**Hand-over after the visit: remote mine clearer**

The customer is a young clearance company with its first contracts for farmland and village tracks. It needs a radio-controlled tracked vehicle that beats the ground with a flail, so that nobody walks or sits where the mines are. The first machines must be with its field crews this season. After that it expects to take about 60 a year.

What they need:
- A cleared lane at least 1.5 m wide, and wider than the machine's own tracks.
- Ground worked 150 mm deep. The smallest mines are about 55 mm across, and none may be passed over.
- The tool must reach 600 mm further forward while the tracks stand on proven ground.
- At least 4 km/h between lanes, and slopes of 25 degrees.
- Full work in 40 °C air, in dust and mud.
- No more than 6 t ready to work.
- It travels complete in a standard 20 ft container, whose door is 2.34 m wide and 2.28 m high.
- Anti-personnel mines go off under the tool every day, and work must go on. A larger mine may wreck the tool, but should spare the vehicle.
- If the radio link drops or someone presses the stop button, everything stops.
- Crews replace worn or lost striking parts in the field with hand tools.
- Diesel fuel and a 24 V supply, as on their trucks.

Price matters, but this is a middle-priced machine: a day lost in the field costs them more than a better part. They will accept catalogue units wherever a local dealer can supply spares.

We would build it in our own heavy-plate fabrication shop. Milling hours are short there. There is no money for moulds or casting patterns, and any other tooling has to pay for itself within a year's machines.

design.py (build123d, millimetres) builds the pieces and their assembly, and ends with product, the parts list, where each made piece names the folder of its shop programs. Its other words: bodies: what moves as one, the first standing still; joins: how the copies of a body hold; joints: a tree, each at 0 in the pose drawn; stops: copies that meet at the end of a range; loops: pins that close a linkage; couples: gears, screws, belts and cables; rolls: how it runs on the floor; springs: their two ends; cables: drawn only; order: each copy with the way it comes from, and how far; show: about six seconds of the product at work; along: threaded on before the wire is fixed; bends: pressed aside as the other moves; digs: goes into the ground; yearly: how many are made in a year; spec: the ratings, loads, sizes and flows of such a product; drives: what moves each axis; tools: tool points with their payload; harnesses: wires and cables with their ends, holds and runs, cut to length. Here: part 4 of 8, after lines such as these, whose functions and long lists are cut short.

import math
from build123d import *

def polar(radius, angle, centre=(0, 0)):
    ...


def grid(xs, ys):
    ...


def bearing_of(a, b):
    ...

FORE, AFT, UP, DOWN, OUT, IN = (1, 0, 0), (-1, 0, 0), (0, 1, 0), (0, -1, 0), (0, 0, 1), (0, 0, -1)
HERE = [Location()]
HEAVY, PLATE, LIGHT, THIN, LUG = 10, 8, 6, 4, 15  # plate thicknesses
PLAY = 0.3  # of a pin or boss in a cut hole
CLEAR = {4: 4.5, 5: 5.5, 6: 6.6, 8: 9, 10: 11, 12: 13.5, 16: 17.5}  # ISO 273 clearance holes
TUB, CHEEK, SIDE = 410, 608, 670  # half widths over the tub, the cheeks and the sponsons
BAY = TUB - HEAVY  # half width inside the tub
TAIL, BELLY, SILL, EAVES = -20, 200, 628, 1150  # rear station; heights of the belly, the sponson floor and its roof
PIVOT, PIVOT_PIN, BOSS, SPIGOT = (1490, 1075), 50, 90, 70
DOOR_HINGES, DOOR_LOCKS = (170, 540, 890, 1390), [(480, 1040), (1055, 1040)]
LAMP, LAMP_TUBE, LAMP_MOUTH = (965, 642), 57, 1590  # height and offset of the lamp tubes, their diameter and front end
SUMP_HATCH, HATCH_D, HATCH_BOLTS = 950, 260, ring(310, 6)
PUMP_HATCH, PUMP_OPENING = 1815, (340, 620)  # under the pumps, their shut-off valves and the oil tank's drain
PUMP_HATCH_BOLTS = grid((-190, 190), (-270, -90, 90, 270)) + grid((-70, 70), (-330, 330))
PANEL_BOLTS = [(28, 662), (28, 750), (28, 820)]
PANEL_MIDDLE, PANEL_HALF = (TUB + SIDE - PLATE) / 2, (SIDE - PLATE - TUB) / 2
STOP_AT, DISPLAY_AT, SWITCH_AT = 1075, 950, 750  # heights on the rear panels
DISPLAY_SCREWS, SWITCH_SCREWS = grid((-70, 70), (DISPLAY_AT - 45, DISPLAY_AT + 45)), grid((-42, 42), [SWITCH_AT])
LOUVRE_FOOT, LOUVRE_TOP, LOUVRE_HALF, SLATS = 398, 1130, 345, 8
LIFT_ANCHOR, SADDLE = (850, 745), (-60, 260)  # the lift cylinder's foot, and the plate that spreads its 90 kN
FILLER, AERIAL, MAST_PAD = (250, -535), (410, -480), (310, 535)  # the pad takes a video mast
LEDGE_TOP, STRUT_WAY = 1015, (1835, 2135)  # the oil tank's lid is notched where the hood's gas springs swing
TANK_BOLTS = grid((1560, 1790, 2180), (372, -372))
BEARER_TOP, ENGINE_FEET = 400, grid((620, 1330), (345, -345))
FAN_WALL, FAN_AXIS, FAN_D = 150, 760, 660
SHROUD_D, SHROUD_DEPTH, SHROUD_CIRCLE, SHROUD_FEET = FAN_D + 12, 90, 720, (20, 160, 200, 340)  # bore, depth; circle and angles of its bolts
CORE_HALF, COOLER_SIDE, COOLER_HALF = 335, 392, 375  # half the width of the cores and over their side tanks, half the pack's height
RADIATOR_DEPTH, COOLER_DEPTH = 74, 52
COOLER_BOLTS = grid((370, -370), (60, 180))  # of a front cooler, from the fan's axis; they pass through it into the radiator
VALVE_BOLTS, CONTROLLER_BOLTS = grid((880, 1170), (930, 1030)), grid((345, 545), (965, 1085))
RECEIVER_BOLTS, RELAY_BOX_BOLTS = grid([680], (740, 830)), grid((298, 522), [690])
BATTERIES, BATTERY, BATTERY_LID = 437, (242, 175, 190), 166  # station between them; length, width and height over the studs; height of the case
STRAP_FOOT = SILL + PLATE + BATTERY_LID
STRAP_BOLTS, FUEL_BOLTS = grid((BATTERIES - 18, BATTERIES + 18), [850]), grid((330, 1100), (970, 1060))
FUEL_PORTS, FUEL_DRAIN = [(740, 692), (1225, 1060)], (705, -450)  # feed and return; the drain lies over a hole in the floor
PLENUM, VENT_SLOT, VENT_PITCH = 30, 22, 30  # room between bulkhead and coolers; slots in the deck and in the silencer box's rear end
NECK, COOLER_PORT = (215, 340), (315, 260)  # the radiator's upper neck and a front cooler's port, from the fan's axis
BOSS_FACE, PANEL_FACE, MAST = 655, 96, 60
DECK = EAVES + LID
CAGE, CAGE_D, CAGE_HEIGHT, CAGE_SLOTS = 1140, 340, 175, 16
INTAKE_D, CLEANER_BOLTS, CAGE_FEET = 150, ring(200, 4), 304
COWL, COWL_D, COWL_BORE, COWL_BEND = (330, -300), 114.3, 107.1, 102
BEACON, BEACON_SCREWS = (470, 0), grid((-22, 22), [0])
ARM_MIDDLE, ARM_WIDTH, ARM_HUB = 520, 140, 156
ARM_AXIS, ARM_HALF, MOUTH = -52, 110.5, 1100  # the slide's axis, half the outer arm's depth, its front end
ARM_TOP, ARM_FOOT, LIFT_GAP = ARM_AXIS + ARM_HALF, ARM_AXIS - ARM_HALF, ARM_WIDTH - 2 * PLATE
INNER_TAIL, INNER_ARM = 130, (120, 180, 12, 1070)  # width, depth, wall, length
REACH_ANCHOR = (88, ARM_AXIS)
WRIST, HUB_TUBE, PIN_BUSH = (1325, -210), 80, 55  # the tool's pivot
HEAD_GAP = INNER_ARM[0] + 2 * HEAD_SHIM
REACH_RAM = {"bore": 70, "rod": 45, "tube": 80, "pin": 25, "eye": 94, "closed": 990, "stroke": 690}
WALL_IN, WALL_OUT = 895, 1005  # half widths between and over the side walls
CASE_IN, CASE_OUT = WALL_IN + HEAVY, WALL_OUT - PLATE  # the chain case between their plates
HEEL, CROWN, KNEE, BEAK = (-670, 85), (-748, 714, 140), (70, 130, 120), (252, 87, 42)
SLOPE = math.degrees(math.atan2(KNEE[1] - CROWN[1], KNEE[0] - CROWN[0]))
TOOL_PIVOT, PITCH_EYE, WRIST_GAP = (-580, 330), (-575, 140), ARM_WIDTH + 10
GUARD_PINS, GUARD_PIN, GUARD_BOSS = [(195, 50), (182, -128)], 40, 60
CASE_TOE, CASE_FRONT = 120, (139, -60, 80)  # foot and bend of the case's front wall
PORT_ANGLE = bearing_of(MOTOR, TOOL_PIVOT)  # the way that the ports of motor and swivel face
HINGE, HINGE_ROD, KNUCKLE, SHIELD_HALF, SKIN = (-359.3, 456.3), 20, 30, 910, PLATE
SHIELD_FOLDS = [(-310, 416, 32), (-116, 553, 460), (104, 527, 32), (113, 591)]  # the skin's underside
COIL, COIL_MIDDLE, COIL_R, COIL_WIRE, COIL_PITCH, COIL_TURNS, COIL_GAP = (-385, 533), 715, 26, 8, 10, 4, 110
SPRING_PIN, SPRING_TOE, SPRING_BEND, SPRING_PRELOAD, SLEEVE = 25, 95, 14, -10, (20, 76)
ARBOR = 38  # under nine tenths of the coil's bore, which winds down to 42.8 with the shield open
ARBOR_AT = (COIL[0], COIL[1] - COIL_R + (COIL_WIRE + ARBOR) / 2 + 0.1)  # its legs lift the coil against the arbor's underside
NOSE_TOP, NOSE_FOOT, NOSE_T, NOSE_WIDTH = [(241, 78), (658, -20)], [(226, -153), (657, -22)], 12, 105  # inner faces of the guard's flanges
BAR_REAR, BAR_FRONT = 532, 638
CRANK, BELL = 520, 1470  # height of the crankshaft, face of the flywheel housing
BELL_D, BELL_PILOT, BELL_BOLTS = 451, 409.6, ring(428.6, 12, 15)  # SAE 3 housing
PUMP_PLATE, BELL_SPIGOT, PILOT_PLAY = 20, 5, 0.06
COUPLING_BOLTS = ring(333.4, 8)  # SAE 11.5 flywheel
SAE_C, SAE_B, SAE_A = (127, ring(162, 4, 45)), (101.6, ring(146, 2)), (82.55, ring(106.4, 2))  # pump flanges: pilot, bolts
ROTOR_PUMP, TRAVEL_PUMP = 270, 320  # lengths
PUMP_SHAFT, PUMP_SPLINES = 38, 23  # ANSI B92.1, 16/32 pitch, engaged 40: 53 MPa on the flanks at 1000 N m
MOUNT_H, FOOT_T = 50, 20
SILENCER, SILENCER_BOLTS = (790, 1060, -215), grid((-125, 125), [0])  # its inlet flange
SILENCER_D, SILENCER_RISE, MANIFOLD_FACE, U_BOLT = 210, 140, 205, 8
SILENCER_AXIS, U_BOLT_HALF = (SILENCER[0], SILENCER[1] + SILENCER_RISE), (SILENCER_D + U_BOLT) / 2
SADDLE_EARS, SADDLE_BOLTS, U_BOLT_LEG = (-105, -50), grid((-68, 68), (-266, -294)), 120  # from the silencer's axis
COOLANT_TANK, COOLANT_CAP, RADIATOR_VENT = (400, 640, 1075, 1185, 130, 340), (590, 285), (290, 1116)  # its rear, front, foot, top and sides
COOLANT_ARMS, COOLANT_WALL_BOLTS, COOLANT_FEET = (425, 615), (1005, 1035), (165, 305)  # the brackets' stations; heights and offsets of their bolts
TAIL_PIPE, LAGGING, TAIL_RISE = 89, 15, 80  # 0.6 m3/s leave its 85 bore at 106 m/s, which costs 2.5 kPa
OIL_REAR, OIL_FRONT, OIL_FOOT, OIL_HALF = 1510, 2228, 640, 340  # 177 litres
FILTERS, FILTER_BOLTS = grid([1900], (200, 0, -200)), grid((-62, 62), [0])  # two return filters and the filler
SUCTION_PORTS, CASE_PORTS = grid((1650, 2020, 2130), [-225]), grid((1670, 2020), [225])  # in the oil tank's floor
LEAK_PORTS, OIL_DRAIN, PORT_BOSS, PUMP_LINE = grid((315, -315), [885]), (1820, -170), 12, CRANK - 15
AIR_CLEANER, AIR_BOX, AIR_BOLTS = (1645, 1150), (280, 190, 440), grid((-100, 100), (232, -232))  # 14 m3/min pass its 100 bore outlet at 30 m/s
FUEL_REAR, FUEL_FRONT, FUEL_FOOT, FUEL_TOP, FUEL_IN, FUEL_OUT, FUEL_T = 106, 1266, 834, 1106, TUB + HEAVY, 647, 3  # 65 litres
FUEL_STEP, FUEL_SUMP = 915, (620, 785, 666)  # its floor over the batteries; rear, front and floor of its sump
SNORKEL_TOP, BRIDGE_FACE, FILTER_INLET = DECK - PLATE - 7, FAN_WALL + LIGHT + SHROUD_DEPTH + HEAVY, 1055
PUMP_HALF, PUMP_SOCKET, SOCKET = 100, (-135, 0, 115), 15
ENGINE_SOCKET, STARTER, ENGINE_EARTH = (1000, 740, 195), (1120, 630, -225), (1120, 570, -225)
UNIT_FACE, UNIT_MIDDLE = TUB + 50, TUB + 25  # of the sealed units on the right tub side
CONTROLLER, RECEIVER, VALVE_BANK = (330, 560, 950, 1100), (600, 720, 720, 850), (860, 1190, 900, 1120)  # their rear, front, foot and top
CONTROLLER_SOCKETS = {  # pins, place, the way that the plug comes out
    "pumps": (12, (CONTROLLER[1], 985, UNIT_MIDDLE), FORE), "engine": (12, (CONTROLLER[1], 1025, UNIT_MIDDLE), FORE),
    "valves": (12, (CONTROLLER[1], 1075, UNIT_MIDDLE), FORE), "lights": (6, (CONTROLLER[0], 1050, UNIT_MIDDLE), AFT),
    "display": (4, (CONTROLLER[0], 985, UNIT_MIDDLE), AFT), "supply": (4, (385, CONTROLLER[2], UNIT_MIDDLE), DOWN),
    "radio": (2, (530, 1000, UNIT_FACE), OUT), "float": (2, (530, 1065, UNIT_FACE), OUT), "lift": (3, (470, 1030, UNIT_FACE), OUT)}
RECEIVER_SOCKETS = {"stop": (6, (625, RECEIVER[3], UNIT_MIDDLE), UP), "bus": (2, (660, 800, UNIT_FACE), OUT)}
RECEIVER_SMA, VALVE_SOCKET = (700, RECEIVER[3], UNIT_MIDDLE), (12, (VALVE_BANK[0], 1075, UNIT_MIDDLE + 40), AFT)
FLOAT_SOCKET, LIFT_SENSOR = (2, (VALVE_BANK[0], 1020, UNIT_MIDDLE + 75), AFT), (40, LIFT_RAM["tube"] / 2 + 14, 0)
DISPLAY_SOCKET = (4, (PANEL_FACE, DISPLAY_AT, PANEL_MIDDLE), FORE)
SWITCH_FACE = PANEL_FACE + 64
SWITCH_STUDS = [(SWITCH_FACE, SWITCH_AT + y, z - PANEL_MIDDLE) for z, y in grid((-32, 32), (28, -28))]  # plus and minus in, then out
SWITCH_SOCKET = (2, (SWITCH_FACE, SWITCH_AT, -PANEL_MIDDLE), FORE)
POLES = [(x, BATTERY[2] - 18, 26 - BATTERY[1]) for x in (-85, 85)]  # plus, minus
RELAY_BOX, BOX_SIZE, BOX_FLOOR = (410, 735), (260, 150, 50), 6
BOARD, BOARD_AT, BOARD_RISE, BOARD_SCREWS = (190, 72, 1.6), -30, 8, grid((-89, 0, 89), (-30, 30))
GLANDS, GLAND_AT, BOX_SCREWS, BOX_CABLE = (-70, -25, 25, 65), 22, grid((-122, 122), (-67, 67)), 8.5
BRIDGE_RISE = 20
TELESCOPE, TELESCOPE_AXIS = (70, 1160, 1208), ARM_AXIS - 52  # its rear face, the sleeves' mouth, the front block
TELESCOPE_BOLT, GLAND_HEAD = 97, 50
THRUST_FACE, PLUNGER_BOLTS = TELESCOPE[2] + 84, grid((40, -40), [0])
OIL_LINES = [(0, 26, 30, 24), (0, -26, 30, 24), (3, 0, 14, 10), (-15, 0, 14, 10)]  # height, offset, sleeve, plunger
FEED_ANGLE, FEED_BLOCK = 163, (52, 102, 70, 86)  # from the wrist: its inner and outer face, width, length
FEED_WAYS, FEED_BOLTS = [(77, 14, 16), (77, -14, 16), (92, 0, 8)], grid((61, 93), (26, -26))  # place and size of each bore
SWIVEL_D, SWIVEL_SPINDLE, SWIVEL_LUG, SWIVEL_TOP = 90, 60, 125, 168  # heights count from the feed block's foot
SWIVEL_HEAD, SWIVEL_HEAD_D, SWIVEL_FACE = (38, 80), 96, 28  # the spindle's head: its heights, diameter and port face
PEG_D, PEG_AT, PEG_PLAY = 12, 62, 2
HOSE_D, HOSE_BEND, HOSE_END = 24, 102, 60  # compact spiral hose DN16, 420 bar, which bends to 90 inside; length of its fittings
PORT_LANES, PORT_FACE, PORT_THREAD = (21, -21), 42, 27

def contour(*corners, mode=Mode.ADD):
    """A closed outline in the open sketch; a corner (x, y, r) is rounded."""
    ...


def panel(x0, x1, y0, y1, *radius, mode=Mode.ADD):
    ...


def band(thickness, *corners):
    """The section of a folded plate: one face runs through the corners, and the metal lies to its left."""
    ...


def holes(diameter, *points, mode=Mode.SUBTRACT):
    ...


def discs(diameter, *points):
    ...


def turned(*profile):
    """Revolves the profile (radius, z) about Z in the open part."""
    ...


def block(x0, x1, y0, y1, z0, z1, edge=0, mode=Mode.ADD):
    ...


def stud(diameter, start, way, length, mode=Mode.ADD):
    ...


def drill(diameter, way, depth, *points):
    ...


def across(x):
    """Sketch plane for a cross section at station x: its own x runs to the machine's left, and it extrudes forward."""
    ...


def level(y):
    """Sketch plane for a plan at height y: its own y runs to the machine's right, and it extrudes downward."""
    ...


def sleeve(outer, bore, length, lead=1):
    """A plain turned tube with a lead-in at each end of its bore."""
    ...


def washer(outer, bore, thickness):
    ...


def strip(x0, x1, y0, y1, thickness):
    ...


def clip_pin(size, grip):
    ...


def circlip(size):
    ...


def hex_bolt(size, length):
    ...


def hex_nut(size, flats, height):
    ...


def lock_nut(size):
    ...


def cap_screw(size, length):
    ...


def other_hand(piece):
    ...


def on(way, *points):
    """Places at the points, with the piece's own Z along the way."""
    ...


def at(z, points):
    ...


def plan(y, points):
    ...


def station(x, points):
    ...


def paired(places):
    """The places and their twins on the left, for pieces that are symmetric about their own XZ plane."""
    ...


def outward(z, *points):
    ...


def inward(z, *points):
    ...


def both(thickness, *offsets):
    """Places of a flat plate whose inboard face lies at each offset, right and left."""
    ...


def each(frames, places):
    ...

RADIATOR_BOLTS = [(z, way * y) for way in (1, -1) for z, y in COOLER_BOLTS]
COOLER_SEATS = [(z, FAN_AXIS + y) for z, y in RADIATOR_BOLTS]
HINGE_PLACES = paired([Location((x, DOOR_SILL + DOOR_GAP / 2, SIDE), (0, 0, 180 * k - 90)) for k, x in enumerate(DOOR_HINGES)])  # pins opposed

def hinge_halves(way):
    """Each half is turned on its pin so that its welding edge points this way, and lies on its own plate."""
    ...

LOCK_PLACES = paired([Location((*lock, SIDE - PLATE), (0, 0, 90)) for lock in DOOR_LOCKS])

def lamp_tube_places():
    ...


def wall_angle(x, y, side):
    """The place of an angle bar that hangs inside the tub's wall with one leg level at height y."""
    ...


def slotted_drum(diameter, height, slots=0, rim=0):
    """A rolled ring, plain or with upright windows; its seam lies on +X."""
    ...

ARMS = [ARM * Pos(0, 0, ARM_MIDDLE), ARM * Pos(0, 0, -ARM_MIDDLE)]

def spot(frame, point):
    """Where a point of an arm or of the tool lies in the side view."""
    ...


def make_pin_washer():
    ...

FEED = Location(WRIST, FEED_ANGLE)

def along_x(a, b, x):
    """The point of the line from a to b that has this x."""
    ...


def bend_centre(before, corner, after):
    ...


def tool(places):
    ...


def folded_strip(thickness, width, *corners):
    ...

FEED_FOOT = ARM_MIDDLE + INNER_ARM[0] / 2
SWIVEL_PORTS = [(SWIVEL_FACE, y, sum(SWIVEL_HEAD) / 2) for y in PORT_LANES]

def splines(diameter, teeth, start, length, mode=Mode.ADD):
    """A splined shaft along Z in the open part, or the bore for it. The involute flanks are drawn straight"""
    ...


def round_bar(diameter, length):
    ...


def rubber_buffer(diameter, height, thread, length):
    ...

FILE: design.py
def make_spring_lug():
    sole = -(ARBOR_AT[1] - along_x(CROWN, KNEE, ARBOR_AT[0])[1]) * math.cos(math.radians(SLOPE))
    with BuildPart() as part:
        with BuildSketch():
            contour((-48, sole), (42, sole), (36, 36, 34), (-36, 36, 34))
            holes(SPRING_PIN + PLAY, (0, 0))
        extrude(amount=PLATE)
    return part.part


COILS, ARBORS = [tool([Pos(*centre, z) for z in (COIL_MIDDLE, -COIL_MIDDLE)]) for centre in (COIL, ARBOR_AT)]


def make_spring_pin():
    return clip_pin(SPRING_PIN, COIL_GAP + 2 * PLATE)


def make_spring_clip():
    return circlip(SPRING_PIN)


def spring_legs():
    """For the rear and the front leg: its toe seen from the coil, its heading and its length. The toes rest on motor hood and shield."""
    rear = polar(CROWN[2] + SLEEVE[0] / 2, 75, bend_centre(HEEL, CROWN, KNEE))
    front = polar(SHIELD_FOLDS[1][2] + SKIN + SLEEVE[0] / 2, 116, bend_centre(*SHIELD_FOLDS[:3]))
    legs = []
    for (x, y), way in ((rear, -1), (front, 1)):
        x, y = x - COIL[0], y - COIL[1]
        length = math.sqrt(x * x + y * y - COIL_R ** 2)
        legs.append(((x, y), bearing_of((0, 0), (way * x, way * y)) + way * math.degrees(math.atan2(COIL_R, length)), length))
    return legs


SPRING_LEGS = spring_legs()
COIL_WRAP = 360 * COIL_TURNS + SPRING_LEGS[1][1] - SPRING_LEGS[0][1]
COIL_HALF = COIL_PITCH * COIL_WRAP / 720


def make_left_shield_spring():
    with BuildPart() as part:
        with BuildSketch():
            Circle(COIL_R + COIL_WIRE / 2 + 0.05)
            holes(2 * COIL_R - COIL_WIRE - 0.1, (0, 0))
        extrude(amount=COIL_HALF + COIL_WIRE / 2 + 0.05, both=True)
        for (toe, heading, _), way in zip(SPRING_LEGS, (-1, 1)):
            root = (*polar(COIL_R, heading - 90), way * COIL_HALF)
            with BuildLine():
                FilletPolyline(root, (*toe, way * COIL_HALF), (*toe, way * (COIL_HALF - SPRING_TOE)), radius=SPRING_BEND)
            with BuildSketch(Plane(root, z_dir=(*polar(1, heading), 0))):
                Circle(COIL_WIRE / 2)
            sweep()
    return part.part


def make_spring_arbor():
    """One of the two flanged halves that carry a coil."""
    bore, seat, shoulder, end = (SPRING_PIN + PLAY) / 2, ARBOR / 2, round(COIL_HALF + COIL_WIRE / 2 + 0.2, 1), (COIL_GAP - PLAY) / 2
    with BuildPart() as part:
        turned((bore, 0), (seat - 1, 0), (seat, 1), (seat, shoulder), (COIL_R + 4, shoulder), (COIL_R + 4, end), (bore, end))
    return part.part


def make_right_shield_spring():
    return other_hand(make_left_shield_spring())


def make_spring_sleeve():
    return washer(SLEEVE[0], COIL_WIRE - 0.3, SLEEVE[1])


# Nose guard
NOSES = tool(both(0, (CASE_IN + CASE_OUT) / 2))
BAR_FOLDS = [along_x(*NOSE_TOP, BAR_FRONT), (*along_x(*NOSE_TOP, BAR_REAR), 2.5 * LIGHT), (BAR_REAR, along_x(*NOSE_FOOT, BAR_REAR + LIGHT)[1])]
BAR_SOLE = [along_x(*NOSE_FOOT, x) for x in (BAR_REAR + LIGHT + 1.2, BAR_FRONT)]


def make_nose_web():
    (x1, y1), (x2, y2) = GUARD_PINS
    with BuildPart() as part:
        with BuildSketch():
            contour(along_x(*NOSE_TOP, NOSE_TOP[0][0] - 2), along_x(*NOSE_TOP, BAR_REAR), along_x(*NOSE_FOOT, BAR_REAR),
                    along_x(*NOSE_FOOT, NOSE_FOOT[0][0] - 4),
                    (x2 + 20, y2 - 42, 20), (x2 - 45, y2 - 42, 40), (CASE_FRONT[0] + 2 * PLATE, CASE_FRONT[1], 80), (x1 - 40, y1 + 52, 40))
            holes(GUARD_BOSS + PLAY, *GUARD_PINS)
        extrude(amount=NOSE_T / 2, both=True)
    return part.part


def nose_flange(line, way):
    return each(NOSES, each([Location(line[0], bearing_of(*line))], on(way, (0, 0, 0))))


def make_nose_top():
    return strip(0, math.dist(*NOSE_TOP), -NOSE_WIDTH / 2, NOSE_WIDTH / 2, NOSE_T)


def make_nose_skid():
    return strip(0, math.dist(*NOSE_FOOT), -NOSE_WIDTH / 2, NOSE_WIDTH / 2, NOSE_T)


def make_nose_boss():
    return sleeve(GUARD_BOSS, GUARD_PIN + PLAY, CASE_OUT - CASE_IN - 1)


def make_cross_bar():
    return folded_strip(LIGHT, 2 * CASE_OUT, *BAR_FOLDS)


def make_cross_bar_sole():
    """Lies on the skids, and closes the bar to a triangular tube."""
    return strip(0, math.dist(*BAR_SOLE), -CASE_OUT, CASE_OUT, THIN)


def make_nose_pin():
    radius, length = GUARD_PIN / 2, WALL_OUT - WALL_IN
    with BuildPart() as part:
        turned((0, -length), (radius - 2, -length), (radius, 3 - length), (radius, 0), (30, 0), (30, 5), (28, 7), (0, 7))
        drill(16, OUT, 36, (0, 0, -length))
        drill(16, IN, 6, (0, 0, 7))
    return part.part


def make_nose_washer():
    return make_pin_washer()


def make_nose_bolt():
    return hex_bolt(16, 35)


# Power pack
def on_crank(x):
    return on(FORE, (x, CRANK, 0))


def socket(pins, point, way):
    """A Deutsch DT receptacle that stands on a unit's face."""
    with Locations(*on(way, point)):
        Box(13 + 2.25 * pins, 22, SOCKET, align=(Align.CENTER, Align.CENTER, Align.MIN))
        with Locations((0, 0, 1)):
            Box(7 + 2.25 * pins, 16.5, SOCKET, align=(Align.CENTER, Align.CENTER, Align.MIN), mode=Mode.SUBTRACT)
        Box(2.25 * pins, 2, SOCKET - 1, align=(Align.CENTER, Align.CENTER, Align.MIN))  # wedge lock


def make_engine():
    foot = BEARER_TOP + MOUNT_H
    with BuildPart() as part:
        block(480, 1360, 430, 860, -150, 150, edge=20)  # crankcase
        block(520, 1300, 255, 450, -125, 125, edge=18)  # sump
        block(500, 1330, 845, 980, -135, 135, edge=10)  # head
        block(520, 1310, 960, 1050, -95, 95, edge=18)  # rocker cover
        block(430, 505, 420, 820, -170, 170, edge=15)  # timing case
        stud(210, (435, CRANK, 0), AFT, 45)  # damper
        stud(470, (BELL, CRANK, 0), AFT, 120)  # flywheel housing
        block(560, 1270, 872, 968, 125, MANIFOLD_FACE, edge=14)  # inlet manifold
        stud(70, (560, 900, -160), FORE, 710)  # exhaust manifold
        for x, diameter in ((750, 170), (830, 80), (880, 180)):  # turbocharger
            stud(diameter, (x, 945, -235), FORE, 80)
        stud(90, SILENCER, DOWN, 80)
        block(SILENCER[0] - 145, SILENCER[0] + 145, SILENCER[1] - 18, SILENCER[1], SILENCER[2] - 50, SILENCER[2] + 50)
        stud(150, (450, 740, 225), FORE, 190)  # alternator
        stud(120, (STARTER[0], 600, -200), FORE, 240)  # starter
        for x in (700, 810):  # fuel and oil filters
            stud(95, (x, 560, 190), UP, 190)
        block(900, 1150, 600, 800, 140, ENGINE_SOCKET[2], edge=5)  # engine controller
        socket(6, ENGINE_SOCKET, OUT)
        for point in (STARTER, ENGINE_EARTH):
            stud(20, point, FORE, 30)
            stud(10, point, AFT, 18)
        for x, _ in ENGINE_FEET[::2]:
            block(x - 45, x + 45, foot, foot + FOOT_T, -368, 368)
        drill(CLEAR[16], UP, FOOT_T, *plan(foot, ENGINE_FEET))
        drill(BELL_PILOT, AFT, 90, (BELL, CRANK, 0))
        drill(100.1, AFT, 200, (BELL, CRANK, 0))
        drill(10, AFT, 25, *BELL_THREADS)
        drill(10, DOWN, 18, *SILENCER_THREADS)
        drill(10, IN, 24, *SADDLE_THREADS)
    return part.part


BELL_THREADS = [(BELL, CRANK + y, z) for z, y in BELL_BOLTS]
SADDLE_THREADS = at(MANIFOLD_FACE, [spot(Pos(*SILENCER_AXIS), bolt) for bolt in SADDLE_BOLTS])
SILENCER_THREADS = [(SILENCER[0] + x, SILENCER[1], SILENCER[2]) for x, _ in SILENCER_BOLTS]


def make_flywheel():
    with BuildPart() as part:
        turned((0, -199.9), (50, -199.9), (50, -88), (190, -88), (190, -45), (0, -45))
        drill(10, IN, 20, *at(-45, COUPLING_BOLTS))
    return part.part


def make_engine_mount():
    with BuildPart() as part:
        add(rubber_buffer(80, MOUNT_H, 16, 35))
        drill(16, OUT, 24, (0, 0, -MOUNT_H))
    return part.part


def make_mount_nut():
    return lock_nut(16)


def make_engine_bolt():
    return hex_bolt(16, 40)


def make_pump_coupling():
    with BuildPart() as part:
        turned((0, -45), (176, -45), (176, -35), (130, -35), (110, -15), (40, -15), (40, -2), (0, -2))
        drill(CLEAR[10], OUT, 10, *at(-45, COUPLING_BOLTS))
        splines(PUMP_SHAFT, PUMP_SPLINES, -45, 45, Mode.SUBTRACT)
    return part.part


def make_coupling_bolt():
    return hex_bolt(10, 25)


def pump_plate_blank():
    with BuildPart() as part:
        with BuildSketch(Plane.XY.offset(-BELL_SPIGOT)):
            Circle(BELL_D / 2)
            holes(SAE_C[0] - 4, (0, 0))
        extrude(amount=BELL_SPIGOT + PUMP_PLATE)
    return part.part


def make_pump_plate():
    seat, spigot = (SAE_C[0] + PILOT_PLAY) / 2, (BELL_PILOT - PILOT_PLAY) / 2
    with BuildPart() as part:
        turned((seat, -BELL_SPIGOT), (spigot, -BELL_SPIGOT), (spigot, 0), (BELL_D / 2, 0), (BELL_D / 2, PUMP_PLATE), (seat, PUMP_PLATE))
        drill(12, IN, PUMP_PLATE + BELL_SPIGOT, *at(PUMP_PLATE, SAE_C[1]))
        drill(CLEAR[10], IN, PUMP_PLATE, *at(PUMP_PLATE, BELL_BOLTS))
    return part.part


def make_bell_bolt():
    return hex_bolt(10, 40)


def pump(flange, bolt, half, length, through=None, pins=4):
    """A pump along Z from its mounting face; through is the flange and bolt size of its through drive."""
    with BuildPart() as part:
        with BuildSketch():
            Circle(math.hypot(*flange[1][0]) + 15)
            holes(CLEAR[bolt], *flange[1])
        extrude(amount=LUG)
        stud(flange[0], (0, 0, 0), IN, 8)
        stud(flange[0] - 8, (0, 0, 0), OUT, 70)
        block(-half, half, -half, half, 62 if through else LUG, length, edge=10)
        if through:
            block(12 - half, PUMP_SOCKET[0], -40, 40, 75, 155, edge=4)  # control valve
            socket(pins, PUMP_SOCKET, AFT)
            drill(through[0][0] + 0.1, IN, 10, (0, 0, length))
            drill(through[1], IN, 25, *at(length, through[0][1]))
    return part.part


def make_rotor_pump():
    with BuildPart() as part:
        add(pump(SAE_C, 12, PUMP_HALF, ROTOR_PUMP, (SAE_B, 12)))
        drill(PUMP_SHAFT + 2.1, OUT, 128, (0, 0, -8))
        drill(110.1, OUT, 44, (0, 0, 76))
    return part.part


def make_pump_shaft():
    with BuildPart() as part:
        stud(PUMP_SHAFT + 2, (0, 0, 119.9), IN, 134.9)
        stud(110, (0, 0, 119.9), IN, 43.8)  # cylinder block
        splines(PUMP_SHAFT, PUMP_SPLINES, -62, 47)
    return part.part


PUMPS = [on_crank(BELL + PUMP_PLATE + x) for x in (0, ROTOR_PUMP, ROTOR_PUMP + TRAVEL_PUMP)]


def make_travel_pump():
    return pump(SAE_B, 12, PUMP_HALF, TRAVEL_PUMP, (SAE_A, 10), pins=8)


def make_gear_pump():
    return pump(SAE_A, 10, 40, 120)


def make_rotor_pump_bolt():
    return hex_bolt(12, 35)


def make_travel_pump_bolt():
    return hex_bolt(12, 35)


def make_gear_pump_bolt():
    return hex_bolt(10, 30)


def make_silencer():
    mouth, deck, lane = (COWL[0] - SILENCER[0], SILENCER[2] - COWL[1]), DECK - PLATE - SILENCER[1], -70
    with BuildPart() as part:
        block(-145, 145, -50, 50, 0, HEAVY)
        stud(90, (0, 0, 0), OUT, 80)
        stud(SILENCER_D, (0, 65, SILENCER_RISE), DOWN, 560)
        with BuildLine():  # the lagged tail pipe
            FilletPolyline((-30, lane, TAIL_RISE), (-340, lane, TAIL_RISE), (*mouth, TAIL_RISE), (*mouth, deck - 7), radius=65)
        with BuildSketch(Plane((-30, lane, TAIL_RISE), z_dir=AFT)):
            Circle(TAIL_PIPE / 2 + LAGGING)
        sweep()
        stud(TAIL_PIPE, (*mouth, deck - 7), OUT, 32)  # its bare end reaches up into the cowl
        drill(TAIL_PIPE - 4, OUT, 32, (*mouth, deck - 7))
        drill(CLEAR[10], OUT, HEAVY, *at(0, SILENCER_BOLTS))
    return part.part


def make_exhaust_seal():
    return washer(TAIL_PIPE + 2 * LAGGING + 10, TAIL_PIPE, 10)


def make_heat_shield():
    """Stands between the loom bar and the tail pipe, clear of the ties; drawn in plan from the bar's front edge."""
    return folded_strip(2, 80, (0, 100), (22, 100, 5), (22, BAY - 2, 3), (47, BAY - 2))


def make_silencer_bolt():
    return hex_bolt(10, 25)


def make_silencer_saddle():
    (foot, top), tip = SADDLE_EARS, U_BOLT_HALF + 14
    half = [(88, SADDLE_BOLTS[1][1] - 18, 8), (88, foot, 8), (tip, foot), (tip, top)]
    with BuildPart() as part:
        with BuildSketch():
            contour(*half, *[(-x, *rest) for x, *rest in half[::-1]])
            holes(SILENCER_D, (0, 0))
            holes(CLEAR[10], *SADDLE_BOLTS)
            panel(-58, 58, -240, -135, 20, mode=Mode.SUBTRACT)
        extrude(amount=LUG / 2, both=True)
        drill(CLEAR[U_BOLT], DOWN, top - foot, *plan(top, U_BOLT_LEGS))
    return part.part


SADDLES, U_BOLT_LEGS = [Pos(*SILENCER_AXIS, MANIFOLD_FACE + LUG / 2)], grid((U_BOLT_HALF, -U_BOLT_HALF), [0])


def make_saddle_bolt():
    return hex_bolt(10, 35)


def make_silencer_strap():
    with BuildPart() as part:  # a U-bolt
        with BuildLine():
            Line((U_BOLT_HALF, -U_BOLT_LEG), (U_BOLT_HALF, 0))
            CenterArc((0, 0), U_BOLT_HALF, 0, 180)
            Line((-U_BOLT_HALF, 0), (-U_BOLT_HALF, -U_BOLT_LEG))
        with BuildSketch(level(-U_BOLT_LEG)):
            discs(U_BOLT, U_BOLT_LEGS[0])
        sweep()
    return part.part


def make_silencer_nut():
    return hex_nut(U_BOLT, 13, 8)


COOLANT_THREADS, COOLANT_BOLTS = plan(COOLANT_TANK[2], grid(COOLANT_ARMS, COOLANT_FEET)), grid(COOLANT_ARMS, COOLANT_WALL_BOLTS)


def make_coolant_tank():
    _, _, _, top, _, side = COOLANT_TANK
    with BuildPart() as part:
        block(*COOLANT_TANK, edge=8)
        stud(42, *plan(top, [COOLANT_CAP]), UP, 12)  # filler neck
        stud(62, *plan(top + 10, [COOLANT_CAP]), UP, 12)  # pressure cap
        stud(26, (COOLANT_CAP[0], top - 45, side), OUT, 4)  # sight glass at the cold level
        drill(8, UP, 14, *COOLANT_THREADS)
    return part.part


def make_coolant_bracket():
    top = COOLANT_TANK[2]
    with BuildPart() as part:  # unbolts with the tank, so that the engine can be lifted out
        with BuildSketch(across(0)):
            band(PLATE, (20 - COOLANT_FEET[0], top), (-BAY, top, 2.5 * PLATE), (-BAY, COOLANT_WALL_BOLTS[0] - 20))
        extrude(amount=20, both=True)
        drill(CLEAR[8], IN, PLATE, *at(BAY, grid([0], COOLANT_WALL_BOLTS)))
        drill(CLEAR[8], DOWN, PLATE, *plan(top, grid([0], COOLANT_FEET)))
    return part.part


def make_coolant_bolt():
    return hex_bolt(8, 16)


def cross_flow(foot, top, front, depth):
    """A core between two side tanks in the open part; it lies behind Z = front."""
    block(-CORE_HALF, CORE_HALF, foot, top, front - depth + 2, front - 2)
    for side in (1, -1):
        block(side * CORE_HALF, side * COOLER_SIDE, foot, top, front - depth, front, edge=1)
    with Locations(*[(0, (foot + top) / 2, z) for z in (front - 2, front - depth + 2)]), GridLocations(1, 24, 1, int((top - foot) / 24) - 1):
        Box(2 * CORE_HALF - 20, 10, 6, mode=Mode.SUBTRACT)


def cooler(way):
    """The front cooler above (1) or below (-1) the fan's axis."""
    (port_z, port_y), (neck_z, neck_y) = COOLER_PORT, NECK
    with BuildPart() as part:
        cross_flow(*sorted((way, way * COOLER_HALF)), 0, COOLER_DEPTH)
        for side in (1, -1):
            block(side * (port_z - 45), side * (COOLER_SIDE - 2), way * (port_y - 45), way * (port_y + 45), -COOLER_DEPTH, 0)
        block(27 - neck_z, -BAY, way * (neck_y - 27), way * BAY, -COOLER_DEPTH, 0, mode=Mode.SUBTRACT)  # the radiator's neck passes here
        drill(CLEAR[8], IN, COOLER_DEPTH, *[(z, way * y, 0) for z, y in COOLER_BOLTS])
    return part.part


def make_radiator():
    with BuildPart() as part:
        cross_flow(-COOLER_HALF, COOLER_HALF, -COOLER_DEPTH, RADIATOR_DEPTH)
        for way in (1, -1):  # necks
            block(25 - NECK[0], 2 - COOLER_SIDE, way * (NECK[1] - 25), way * (COOLER_HALF - 2), -COOLER_DEPTH, 0)
        drill(8, IN, 16, *at(-COOLER_DEPTH, RADIATOR_BOLTS))
    return part.part


def make_charge_cooler():
    return cooler(1)


def make_oil_cooler():
    return cooler(-1)


COOLING_PACK, SHROUD = [on(FORE, (x, FAN_AXIS, 0)) for x in (FAN_WALL - PLENUM, FAN_WALL + LIGHT)]


def make_cooler_bolt():
    return cap_screw(8, 100)


def make_fan_shroud():
    return slotted_drum(SHROUD_D + 2 * THIN, SHROUD_DEPTH)


def make_shroud_foot():
    with BuildPart() as part:
        with BuildSketch():
            panel(SHROUD_D / 2 - 10, SHROUD_CIRCLE / 2 + 12, -16, 16, 4)
            holes(SHROUD_D + 2 * THIN, (0, 0))
            holes(CLEAR[6], (SHROUD_CIRCLE / 2, 0))
        extrude(amount=LIGHT)
    return part.part


def make_fan_bridge():
    half = [(SHROUD_D / 2 + THIN, 40), (60, 72)]
    with BuildPart() as part:
        with BuildSketch():
            contour(*half, *[(-x, y) for x, y in half[::-1]], *[(-x, -y) for x, y in half], *[(x, -y) for x, y in half[::-1]])
            holes(SAE_A[0] + PLAY, (0, 0))
            holes(CLEAR[10], *[bolt[::-1] for bolt in SAE_A[1]])
        extrude(amount=HEAVY)
    return part.part


def make_fan_motor():
    with BuildPart() as part:
        add(pump(SAE_A, 10, 40, 100))
        drill(20.1, OUT, 68, (0, 0, -8))
    return part.part


def make_fan():
    with BuildPart() as part:
        stud(20, (0, 0, 59.9), IN, 90)
        stud(200, (0, 0, -28), IN, 60)
        with Locations((0, 0, -58)), PolarLocations(FAN_D / 4 + 40, 9):
            Box(FAN_D / 2 - 86, 105, 5, rotation=(30, 0, 0))
    return part.part


def make_bridge_bolt():
    return hex_bolt(6, 12)


def make_fan_motor_nut():
    return lock_nut(10)


def make_fan_motor_bolt():
    return hex_bolt(10, 40)


def make_oil_tank_shell():
    with BuildPart() as part:
        with BuildSketch(across(OIL_REAR + THIN)):
            band(THIN, (-OIL_HALF, LEDGE_TOP), (-OIL_HALF, OIL_FOOT, 12), (OIL_HALF, OIL_FOOT, 12), (OIL_HALF, LEDGE_TOP))
        extrude(amount=OIL_FRONT - OIL_REAR - 2 * THIN)
        drill(30, UP, THIN, *plan(OIL_FOOT, SUCTION_PORTS + CASE_PORTS))
        drill(14, UP, THIN, *plan(OIL_FOOT, [OIL_DRAIN]))
    return part.part


def make_oil_tank_lid():
    with BuildPart() as part:
        with BuildSketch():
            panel(OIL_REAR, OIL_FRONT, 8 - BAY, BAY - 8, 10)
            for side in (1, -1):
                panel(*STRUT_WAY, side * (OIL_HALF + 6), side * TUB, 8, mode=Mode.SUBTRACT)
            holes(CLEAR[8], *TANK_BOLTS)
            with Locations(*FILTERS):
                holes(90 + PLAY, (0, 0))
                holes(8, *FILTER_BOLTS)
            with Locations((AIR_CLEANER[0], 0)):
                holes(8, *AIR_BOLTS)
        extrude(amount=PLATE)
    return part.part


def make_oil_filter():
    with BuildPart() as part:
        turned((0, -240), (45, -240), (45, 0), (75, 0), (75, 12), (50, 12), (50, 55), (42, 62), (0, 62))
        drill(CLEAR[8], OUT, 12, *at(0, FILTER_BOLTS))
    return part.part


def make_air_cleaner():
    (length, height, width), rise, mouth = AIR_BOX, AIR_CLEANER[1] - LEDGE_TOP - PLATE, CAGE - AIR_CLEANER[0]
    with BuildPart() as part:
        block(-length / 2, length / 2, -width / 2, width / 2, 6, height + 6, edge=20)
        for x, y in AIR_BOLTS[::2]:  # feet
            block(x - 15, x + 15, -y - 12, y + 12, 0, 12)
        drill(CLEAR[8], OUT, 12, *at(0, AIR_BOLTS))
        block(mouth, 0, -85, 85, rise - 40, rise + 40, edge=12)  # snorkel, whose mouth is sealed against the deck
        stud(INTAKE_D + 30, (mouth, 0, rise - 42), OUT, SNORKEL_TOP - AIR_CLEANER[1] + 42)
        drill(INTAKE_D, IN, 90, (mouth, 0, SNORKEL_TOP - LEDGE_TOP - PLATE))
    return part.part


def make_precleaner():
    with BuildPart() as part:
        turned((0, 0), (110, 0), (110, 20), (135, 30), (135, 140, 12), (0, 155))
        drill(8, OUT, 14, *at(0, CLEANER_BOLTS))
    return part.part


def tank_wall(outline, thickness, ports=()):
    with BuildPart() as part:
        with BuildSketch():
            contour(*outline)
            for port in ports:
                holes(14, port)
        extrude(amount=thickness)
    return part.part


def make_oil_filler():
    with BuildPart() as part:
        turned((0, -120), (38, -120), (45, 0), (75, 0), (75, 12), (30, 12), (30, 25), (42, 25), (42, 58, 8), (0, 58))
        drill(CLEAR[8], OUT, 12, *at(0, FILTER_BOLTS))
    return part.part


TANK_TOP, OIL_END = LEDGE_TOP + PLATE, (-OIL_HALF, OIL_HALF, OIL_FOOT, LEDGE_TOP)


def make_oil_tank_back():
    return tank_wall([(-OIL_HALF, OIL_FOOT), (OIL_HALF, OIL_FOOT), (OIL_HALF, LEDGE_TOP), (-OIL_HALF, LEDGE_TOP)], THIN, LEAK_PORTS)


def make_oil_tank_front():
    return strip(*OIL_END, THIN)


def make_suction_socket():
    return washer(45, 30, PORT_BOSS)


def make_tank_valve():
    drop = OIL_FOOT - PORT_BOSS - PUMP_LINE
    with BuildPart() as part:  # wired open, and drawn as one piece
        stud(30, (0, 0, 0), IN, PORT_BOSS)
        stud(38, (0, 0, 0), OUT, drop)
        block(-22, 22, -25, 25, drop - 25, drop + 25, edge=4)
        stud(14, (0, 0, drop), OUT, 38)
        block(-10, 10, -45, 45, drop + 34, drop + 40, edge=1)  # handle
    return part.part


def make_tank_bolt():
    return hex_bolt(8, 16)


def make_filter_bolt():
    return hex_bolt(8, 20)


def make_intake_seal():
    return washer(INTAKE_D + 30, INTAKE_D + 2, 10)


def make_precleaner_bolt():
    return hex_bolt(8, 20)


FUEL_WIDTH = FUEL_OUT - FUEL_IN - 2 * FUEL_T
FUEL_OUTLINE = [(FUEL_FRONT, FUEL_FOOT), (FUEL_FRONT, FUEL_TOP, 8), (FUEL_REAR, FUEL_TOP, 8), (FUEL_REAR, FUEL_STEP), (FUEL_SUMP[0], FUEL_STEP, 5),
                FUEL_SUMP[::2], (*FUEL_SUMP[1:], 8), (FUEL_SUMP[1], FUEL_FOOT, 5)]


def fuel_strip(corners, *openings):
    """A folded strip between the tank's face and its back; an opening is its diameter, its height and its place in plan."""
    with BuildPart() as part:
        with BuildSketch(Plane.XY.offset(FUEL_T - FUEL_OUT)):
            band(FUEL_T, *corners)
        extrude(amount=FUEL_WIDTH)
        for diameter, y, point in openings:
            drill(diameter, UP, FUEL_T, *plan(y, [point]))
    return part.part


def make_fuel_tank_shell():
    return fuel_strip(FUEL_OUTLINE[:4], (56, FUEL_TOP - FUEL_T, FILLER))


def make_fuel_tank_step():
    return fuel_strip([(FUEL_REAR + FUEL_T, FUEL_STEP), *FUEL_OUTLINE[4:6]])


def make_fuel_tank_floor():
    rear, _, foot = FUEL_SUMP
    return fuel_strip([(rear + FUEL_T, foot), *FUEL_OUTLINE[6:], (FUEL_FRONT - FUEL_T, FUEL_FOOT)], (14, foot, FUEL_DRAIN))


def make_fuel_tank_pad():
    (_, low), (_, high) = FUEL_BOLTS[:2]
    with BuildPart() as part:
        with BuildSketch():
            panel(-40, 40, low - 30, high + 30, 10)
            holes(8, (0, low), (0, high))
        extrude(amount=HEAVY)
    return part.part


def make_fuel_filler():
    with BuildPart() as part:
        turned((0, FUEL_TOP - EAVES - 15), (25, FUEL_TOP - EAVES - 15), (25, 0), (36, 0), (36, 12), (32, 16), (0, 16))
    return part.part


def make_fuel_tank_back():
    return tank_wall(FUEL_OUTLINE, FUEL_T, FUEL_PORTS)


def make_fuel_tank_face():
    return tank_wall(FUEL_OUTLINE, FUEL_T)


def make_fuel_tank_bolt():
    return hex_bolt(8, 18)


def make_filler_seal():
    return washer(57.4, 49, 12)


DRAINS = on(DOWN, *plan(OIL_FOOT, [OIL_DRAIN]), *plan(FUEL_SUMP[2], [FUEL_DRAIN]))


def make_tank_boss():
    return washer(32, 12, HEAVY)


def make_drain_plug():
    return hex_bolt(12, 10)


# Controls
def wall_unit(outline, bolts, *sockets):
    with BuildPart() as part:
        block(*outline, TUB, UNIT_FACE, edge=4)
        for each_socket in sockets:
            socket(*each_socket)
        drill(6, OUT, 14, *at(TUB, bolts))
    return part.part


def make_receiver():
    with BuildPart() as part:
        add(wall_unit(RECEIVER, RECEIVER_BOLTS, *RECEIVER_SOCKETS.values()))
        stud(6.35, RECEIVER_SMA, UP, 8)
    return part.part


def make_controller():
    return wall_unit(CONTROLLER, CONTROLLER_BOLTS, *CONTROLLER_SOCKETS.values())


def make_unit_bolt():
    return hex_bolt(6, 20)


def make_valve_bank():
    rear, front, foot, top = VALVE_BANK
    with BuildPart() as part:
        block(rear, front, foot, top, TUB, TUB + 125, edge=3)
        block(front - 50, front, foot + 50, top - 50, TUB, TUB + 170, edge=3)  # outlet block
        for x in range(rear + 26, front - 70, 46):  # lift, float, extension, pitch, brake and unloading valves with their coils
            block(x - 22, x + 22, 975, 1045, TUB, TUB + 172, edge=2)
            stud(40, (x, 920, TUB + 148), UP, 180)
        socket(*VALVE_SOCKET)
        socket(*FLOAT_SOCKET)
        drill(10, OUT, 20, *at(TUB, VALVE_BOLTS))
    return part.part


def make_valve_bolt():
    return hex_bolt(10, 25)


BOX_FEET = [(x - RELAY_BOX[0], y - RELAY_BOX[1], 0) for x, y in RELAY_BOX_BOLTS]
BOX_THREADS = [(6, OUT, 12, *BOX_FEET), (4, IN, 12, *at(BOX_SIZE[2], BOX_SCREWS)),  # all but the glands' are blind
               (4, IN, BOX_FLOOR - 1, *[(x, y + BOARD_AT, BOX_FLOOR) for x, y in BOARD_SCREWS]),
               (20, DOWN, THIN, *[(x, BOX_SIZE[1] / 2, GLAND_AT) for x in GLANDS])]


def make_relay_tray():
    length, height, depth = BOX_SIZE
    with BuildPart() as part:
        with BuildSketch():
            RectangleRounded(length, height, 6)
        extrude(amount=depth)
        with BuildSketch(Plane.XY.offset(BOX_FLOOR)):
            Rectangle(length - 2 * THIN, height - 2 * THIN)
            holes(20, *BOX_SCREWS)  # the lid's screws lie outside its gasket
        extrude(amount=depth, mode=Mode.SUBTRACT)
        for foot in BOX_FEET:
            stud(14, foot, OUT, 15)
        for thread in BOX_THREADS:
            drill(*thread)
    return part.part


def make_relay_cover():
    length, height, depth = BOX_SIZE
    with BuildPart() as part:
        with BuildSketch(Plane.XY.offset(depth)):
            RectangleRounded(length, height, 6)
            holes(CLEAR[4], *BOX_SCREWS)
        extrude(amount=BOX_FLOOR)
    return part.part


def make_stop_board():
    with BuildPart() as part:
        with BuildSketch():
            Rectangle(*BOARD[:2])
            holes(4.3, *BOARD_SCREWS)
        extrude(amount=BOARD[2])
    return part.part


def make_cable_gland():
    with BuildPart() as part:
        turned((0, -8), (10, -8), (10, 8), (12, 8), (12, 22), (8, 27), (0, 27))
        with BuildSketch():
            RegularPolygon(12, 6, major_radius=False)
        extrude(amount=5)
        drill(BOX_CABLE + 0.1, OUT, 35, (0, 0, -8))
    return part.part


TRAY = [Pos(*RELAY_BOX, TUB)]
BOARD_PLACE = each(TRAY, [Pos(0, BOARD_AT, BOX_FLOOR + BOARD_RISE)])


def make_board_pillar():
    with BuildPart() as part:
        with BuildSketch():
            RegularPolygon(3.5, 6, major_radius=False)
        extrude(amount=BOARD_RISE)
        stud(4, (0, 0, 0), IN, THIN)
        drill(4, IN, BOARD_RISE - 1, (0, 0, BOARD_RISE))
    return part.part


def make_board_screw():
    return cap_screw(4, 8)


def make_relay_cover_screw():
    return cap_screw(4, 16)


def make_battery():
    length, width, height = BATTERY
    with BuildPart() as part:
        block(-length / 2, length / 2, 0, BATTERY_LID, -width, 0, edge=3)
        for pole in POLES:
            stud(20, pole, DOWN, pole[1] - BATTERY_LID)
            stud(8, pole, UP, height - pole[1])
    return part.part


def make_battery_stop():
    return strip(-10, 10, -100, 100, HEAVY)


def make_battery_strap():
    with BuildPart() as part:  # lies on both batteries, and is bolted to the tub's wall
        with BuildSketch(across(BATTERIES)):
            band(PLATE, (TUB, STRAP_FOOT + 75), (TUB, STRAP_FOOT, 3 * PLATE), (TUB + 190, STRAP_FOOT))
        extrude(amount=52, both=True)
        drill(CLEAR[8], IN, PLATE, *at(-TUB, STRAP_BOLTS))
    return part.part


def make_pole_guard():
    return strip(-BATTERY[1], BATTERY[1], -110, 110, 3)


def make_strap_nut():
    return lock_nut(8)


def make_strap_bolt():
    return hex_bolt(8, 35)

def make_main_switch():
    back = PANEL_FACE + THIN
    with BuildPart() as part:
        block(back, SWITCH_FACE, SWITCH_AT - 48, SWITCH_AT + 48, -PANEL_MIDDLE - 52, -PANEL_MIDDLE + 52, edge=3)
        stud(60, (back, SWITCH_AT, -PANEL_MIDDLE), AFT, 16)
        block(back - 40, back - 10, SWITCH_AT - 29, SWITCH_AT + 29, -PANEL_MIDDLE - 7, -PANEL_MIDDLE + 7, edge=3)  # handle
        for point in SWITCH_STUDS:
            stud(10, point, FORE, 18)
        socket(*SWITCH_SOCKET)
        drill(5, FORE, 12, *SWITCH_THREADS)
    return part.part


def make_display():
    with BuildPart() as part:
        block(PANEL_FACE - 32, PANEL_FACE, DISPLAY_AT - 62, DISPLAY_AT + 62, PANEL_MIDDLE - 88, PANEL_MIDDLE + 88, edge=5)
        block(0, PANEL_FACE - 30, DISPLAY_AT - 22, DISPLAY_AT + 50, PANEL_MIDDLE - 65, PANEL_MIDDLE + 65, mode=Mode.SUBTRACT)  # screen
        for z in (-54, -18, 18, 54):  # keys
            stud(18, (PANEL_FACE - 32, DISPLAY_AT - 40, PANEL_MIDDLE + z), AFT, 2)
        socket(*DISPLAY_SOCKET)
        drill(5, AFT, 12, *DISPLAY_THREADS)
    return part.part


def make_stop_button():
    with BuildPart() as part:
        turned((0, -13), (11, -13), (11, 0), (14.75, 0), (14.75, 11), (9, 11), (9, 20), (20, 20), (20, 39, 9), (0, 39))
    return part.part


def make_stop_contacts():
    with BuildPart() as part:
        stud(29, (0, 0, -THIN), IN, 15)
        block(-10, 10, -19, 19, -47, -THIN - 15)
        drill(22, IN, 10, (0, 0, -THIN))
    return part.part


SWITCH_THREADS = [(PANEL_FACE + THIN, y, z - PANEL_MIDDLE) for z, y in SWITCH_SCREWS]
DISPLAY_THREADS = [(PANEL_FACE, y, z + PANEL_MIDDLE) for z, y in DISPLAY_SCREWS]


def make_switch_screw():
    return cap_screw(5, 14)


def make_display_screw():
    return cap_screw(5, 14)


def make_beacon():
    with BuildPart() as part:
        turned((0, -10), (4, -10), (4, 0), (36, 0), (36, 16), (31, 18), (29, 66, 14), (0, 68))
        drill(6, OUT, 12, *at(0, BEACON_SCREWS))
    return part.part


def make_beacon_screw():
    return hex_bolt(6, 18)


def make_loom_bar():
    return strip(-22, 22, -BAY, BAY, HEAVY)


def make_tie_bridge():
    with BuildPart() as part:
        with BuildSketch(Plane.XZ):
            contour((-50, 0), (50, 0), (26, BRIDGE_RISE, 8), (-26, BRIDGE_RISE, 8))
            panel(-18, 18, 6, BRIDGE_RISE - 6, 3, mode=Mode.SUBTRACT)
        extrude(amount=LIGHT / 2, both=True)
    return part.part


def make_oil_sleeves():
    rear, mouth, _ = TELESCOPE
    with BuildPart() as part:
        block(rear, INNER_TAIL - 6, -28, 23, -LIFT_GAP / 2, LIFT_GAP / 2, edge=1)
        drill(REACH_RAM["tube"] + 3, FORE, 30, (REACH_ANCHOR[0] + 16, ARM_AXIS - TELESCOPE_AXIS, 0))  # clears the cylinder's base
        with BuildSketch(across(mouth - GLAND_HEAD)):  # holds the guides, seals and scrapers of all four plungers
            panel(-45, 45, -23, 20, 12)
        extrude(amount=GLAND_HEAD)
        for y, z, outer, plunger in OIL_LINES:
            stud(outer, (rear, y, z), FORE, mouth - rear)
            drill(plunger + 0.1, AFT, REACH_RAM["stroke"] + 110, (mouth, y, z))
        for side in (1, -1):
            drill(10, (0, 0, -side), 14, (TELESCOPE_BOLT, 0, side * LIFT_GAP / 2))
    return part.part


def plunger_threads():
    """Size, way, depth and mouths of the tapped holes in the front block's face and in both its sides."""
    feed = [spot(Pos(0, -TELESCOPE_AXIS) * FEED, bolt) for bolt in FEED_BOLTS]
    return [(12, AFT, 24, *station(THRUST_FACE, PLUNGER_BOLTS)), *[(10, (0, 0, -side), 18, *at(side * INNER_ARM[0] / 2, feed)) for side in (1, -1)]]


def make_oil_plungers():
    (_, mouth, face), half, wrist = TELESCOPE, INNER_ARM[0] / 2, WRIST[1] - TELESCOPE_AXIS
    with BuildPart() as part:
        block(face, THRUST_FACE, wrist - 24, 23, -half, half, edge=1)
        drill(HUB_TUBE + 8, OUT, 2 * half, (WRIST[0], wrist, -half))
        for y, z, _, plunger in OIL_LINES:
            stud(plunger, (face, y, z), AFT, face - mouth + REACH_RAM["stroke"] + 100)
        for thread in plunger_threads():
            drill(*thread)
    return part.part


OIL_TELESCOPES = each(ARMS, [Pos(0, TELESCOPE_AXIS)])


def make_sleeve_bolt():
    return hex_bolt(10, 20)


def make_thrust_plate():
    with BuildPart() as part:
        with BuildSketch():
            panel(-HEAD_GAP / 2, HEAD_GAP / 2, -45, 25)
            holes(CLEAR[12], *PLUNGER_BOLTS)
        extrude(amount=LUG)
    return part.part


THRUST_PLATES = each(OIL_TELESCOPES, on(FORE, (THRUST_FACE, 0, 0)))


def make_plunger_bolt():
    return hex_bolt(12, 35)


def make_feed_block():
    inner, outer, width, length = FEED_BLOCK
    with BuildPart() as part:  # its ground ends seal on the O-rings in the faces of front block and swivel
        with BuildSketch():
            panel(inner, outer, -width / 2, width / 2)
            holes(CLEAR[10], *FEED_BOLTS)
            for x, y, size in FEED_WAYS:
                holes(size, (x, y))
        extrude(amount=length)
    return part.part


def make_feed_bolt():
    return cap_screw(10, 140)


def make_swivel_housing():
    _, outer, width, foot = FEED_BLOCK
    with BuildPart() as part:
        stud(SWIVEL_D, (0, 0, foot), OUT, SWIVEL_TOP - foot)
        block(0, outer, -width / 2, width / 2, foot, SWIVEL_LUG)
        drill(SWIVEL_SPINDLE + 0.1, OUT, SWIVEL_TOP, (0, 0, foot))
        drill(SWIVEL_SPINDLE + 10, IN, 4, (0, 0, SWIVEL_TOP))
        drill(CLEAR[10], OUT, SWIVEL_LUG, *at(foot, FEED_BOLTS))
    return part.part


def make_swivel_spindle():
    radius, (end, neck), foot, collar = SWIVEL_SPINDLE / 2, SWIVEL_HEAD, FEED_BLOCK[3] - 0.1, SWIVEL_TOP - 3.9
    slot = PEG_D / 2 + PEG_PLAY
    with BuildPart() as part:
        turned((0, end), (SWIVEL_HEAD_D / 2, end), (SWIVEL_HEAD_D / 2, neck), (radius + 4, neck), (radius + 4, foot), (radius, foot), (radius, collar),
               (radius + 4, collar), (radius + 4, SWIVEL_TOP), (0, SWIVEL_TOP))
        block(SWIVEL_FACE, SWIVEL_HEAD_D, -SWIVEL_HEAD_D, SWIVEL_HEAD_D, end, neck, mode=Mode.SUBTRACT)
        drill(PORT_THREAD, AFT, 16, *SWIVEL_PORTS)
        with BuildSketch(Plane.XY.offset(end)):  # torque fork
            panel(-PEG_AT - 12, 0, -slot - 9, slot + 9, 3)
            panel(-2 * PEG_AT, slot + 2 - PEG_AT, -slot, slot, mode=Mode.SUBTRACT)
        extrude(amount=12)
    return part.part


def make_swivel_peg():
    return round_bar(PEG_D, 2 * PEG_D)


def make_hose_end():
    with BuildPart() as part:
        stud(PORT_THREAD, (0, 0, 0), IN, 14)
        with BuildSketch():
            RegularPolygon(16, 6, major_radius=False)
        extrude(amount=14)
        stud(HOSE_D + 6, (0, 0, 0), OUT, HOSE_END)  # crimped ferrule
        drill(14, IN, HOSE_END + 14, (0, 0, HOSE_END))
    return part.part


FEEDS = paired([ARMS[0] * FEED * Pos(0, 0, INNER_ARM[0] / 2)])
SPINDLES = tool(paired([Location((*TOOL_PIVOT, FEED_FOOT), (0, 0, PORT_ANGLE))]))


# Where every copy stands, in the side view; right-hand copies come first.
PLACES = {
    "Right tub side": [Pos(0, 0, BAY)],
    "Left tub side": [Pos(0, 0, -TUB)],
    "Belly plate": HERE,
    "Belly cover": on(DOWN, (SUMP_HATCH, BELLY, 0)),
    "Pump hatch": on(DOWN, (PUMP_HATCH, BELLY, 0)),
    "Belly bolt": on(DOWN, *[(x + dx, BELLY - HEAVY, z) for x, bolts in ((SUMP_HATCH, HATCH_BOLTS), (PUMP_HATCH, PUMP_HATCH_BOLTS)) for dx, z in bolts]),
    "Nose plate": HERE,
    "Rear plate": on(FORE, (TAIL, 0, 0)),
    "Fan bulkhead": on(FORE, (FAN_WALL, 0, 0)),
    "Cooler spacer": on(AFT, *station(FAN_WALL, COOLER_SEATS)),
    "Plenum shelf": [*on(DOWN, (FAN_WALL, FAN_AXIS - COOLER_HALF, 0)), *on(UP, (FAN_WALL, FAN_AXIS + COOLER_HALF, 0))],
    "Plenum side": outward(COOLER_SIDE - THIN, (FAN_WALL, FAN_AXIS)),
    "Pump bulkhead": on(FORE, (1600, BELLY + HEAVY, 0)),
    "Right side plate": HERE,
    "Left side plate": HERE,
    "Right roof": on(DOWN, (0, EAVES, 0)),
    "Left roof": on(UP, (0, EAVES - PLATE, 0)),
    "Right floor": HERE,
    "Left floor": HERE,
    "Rear door": [Pos(0, 0, SIDE - PLATE)],
    "Front door": [Pos(0, 0, SIDE - PLATE)],
    "Left rear door": [Pos(0, 0, -SIDE)],
    "Left front door": [Pos(0, 0, -SIDE)],
    "Hinge pin half": hinge_halves(DOWN),
    "Hinge ring": HINGE_PLACES,
    "Hinge door half": hinge_halves(UP),
    "Lock tab": each(both(PLATE, SIDE - 2 * PLATE), on(OUT, *at(0, DOOR_LOCKS))),
    "Lock barrel": LOCK_PLACES,
    "Lock cam": LOCK_PLACES,
    "Outer boss": outward(CHEEK, PIVOT),
    "Inner boss": outward(TUB, PIVOT),
    "Lamp tube": lamp_tube_places(),
    "Lamp sleeve": paired(on(FORE, (LAMP_MOUTH - 14, *LAMP))),
    "Lamp": paired(on(FORE, (LAMP_MOUTH, *LAMP))),
    "Tow eye": both(20, BAY - 20),
    "Lift saddle": paired(on(UP, (LIFT_ANCHOR[0], SILL + PLATE, PANEL_MIDDLE))),
    "Lift lug": each([Pos(*LIFT_ANCHOR)], both(LUG, ARM_MIDDLE - LIFT_GAP / 2 - LUG, ARM_MIDDLE + LIFT_GAP / 2)),
    "Engine bearer": [wall_angle(x, BEARER_TOP, side) for side in (1, -1) for x, _ in ENGINE_FEET[::2]],
    "Tank ledge": [wall_angle(x, LEDGE_TOP, side) for side in (1, -1) for x, _ in TANK_BOLTS[::2]],
    "Stop panel": [Pos(0, 0, PANEL_MIDDLE)],
    "Switch panel": [Pos(0, 0, -PANEL_MIDDLE)],
    "Panel bolt": outward(SIDE, *PANEL_BOLTS),
    "Panel nut": inward(SIDE - PLATE - THIN, *PANEL_BOLTS),
    "Panel screw": outward(TUB + THIN, *PANEL_BOLTS),
    "Louvre post": [Location(Plane((TAIL, (LOUVRE_FOOT + LOUVRE_TOP) / 2, side * LOUVRE_HALF), x_dir=(0, 0, side), z_dir=(0, -side, 0)))
            for side in (1, -1)],
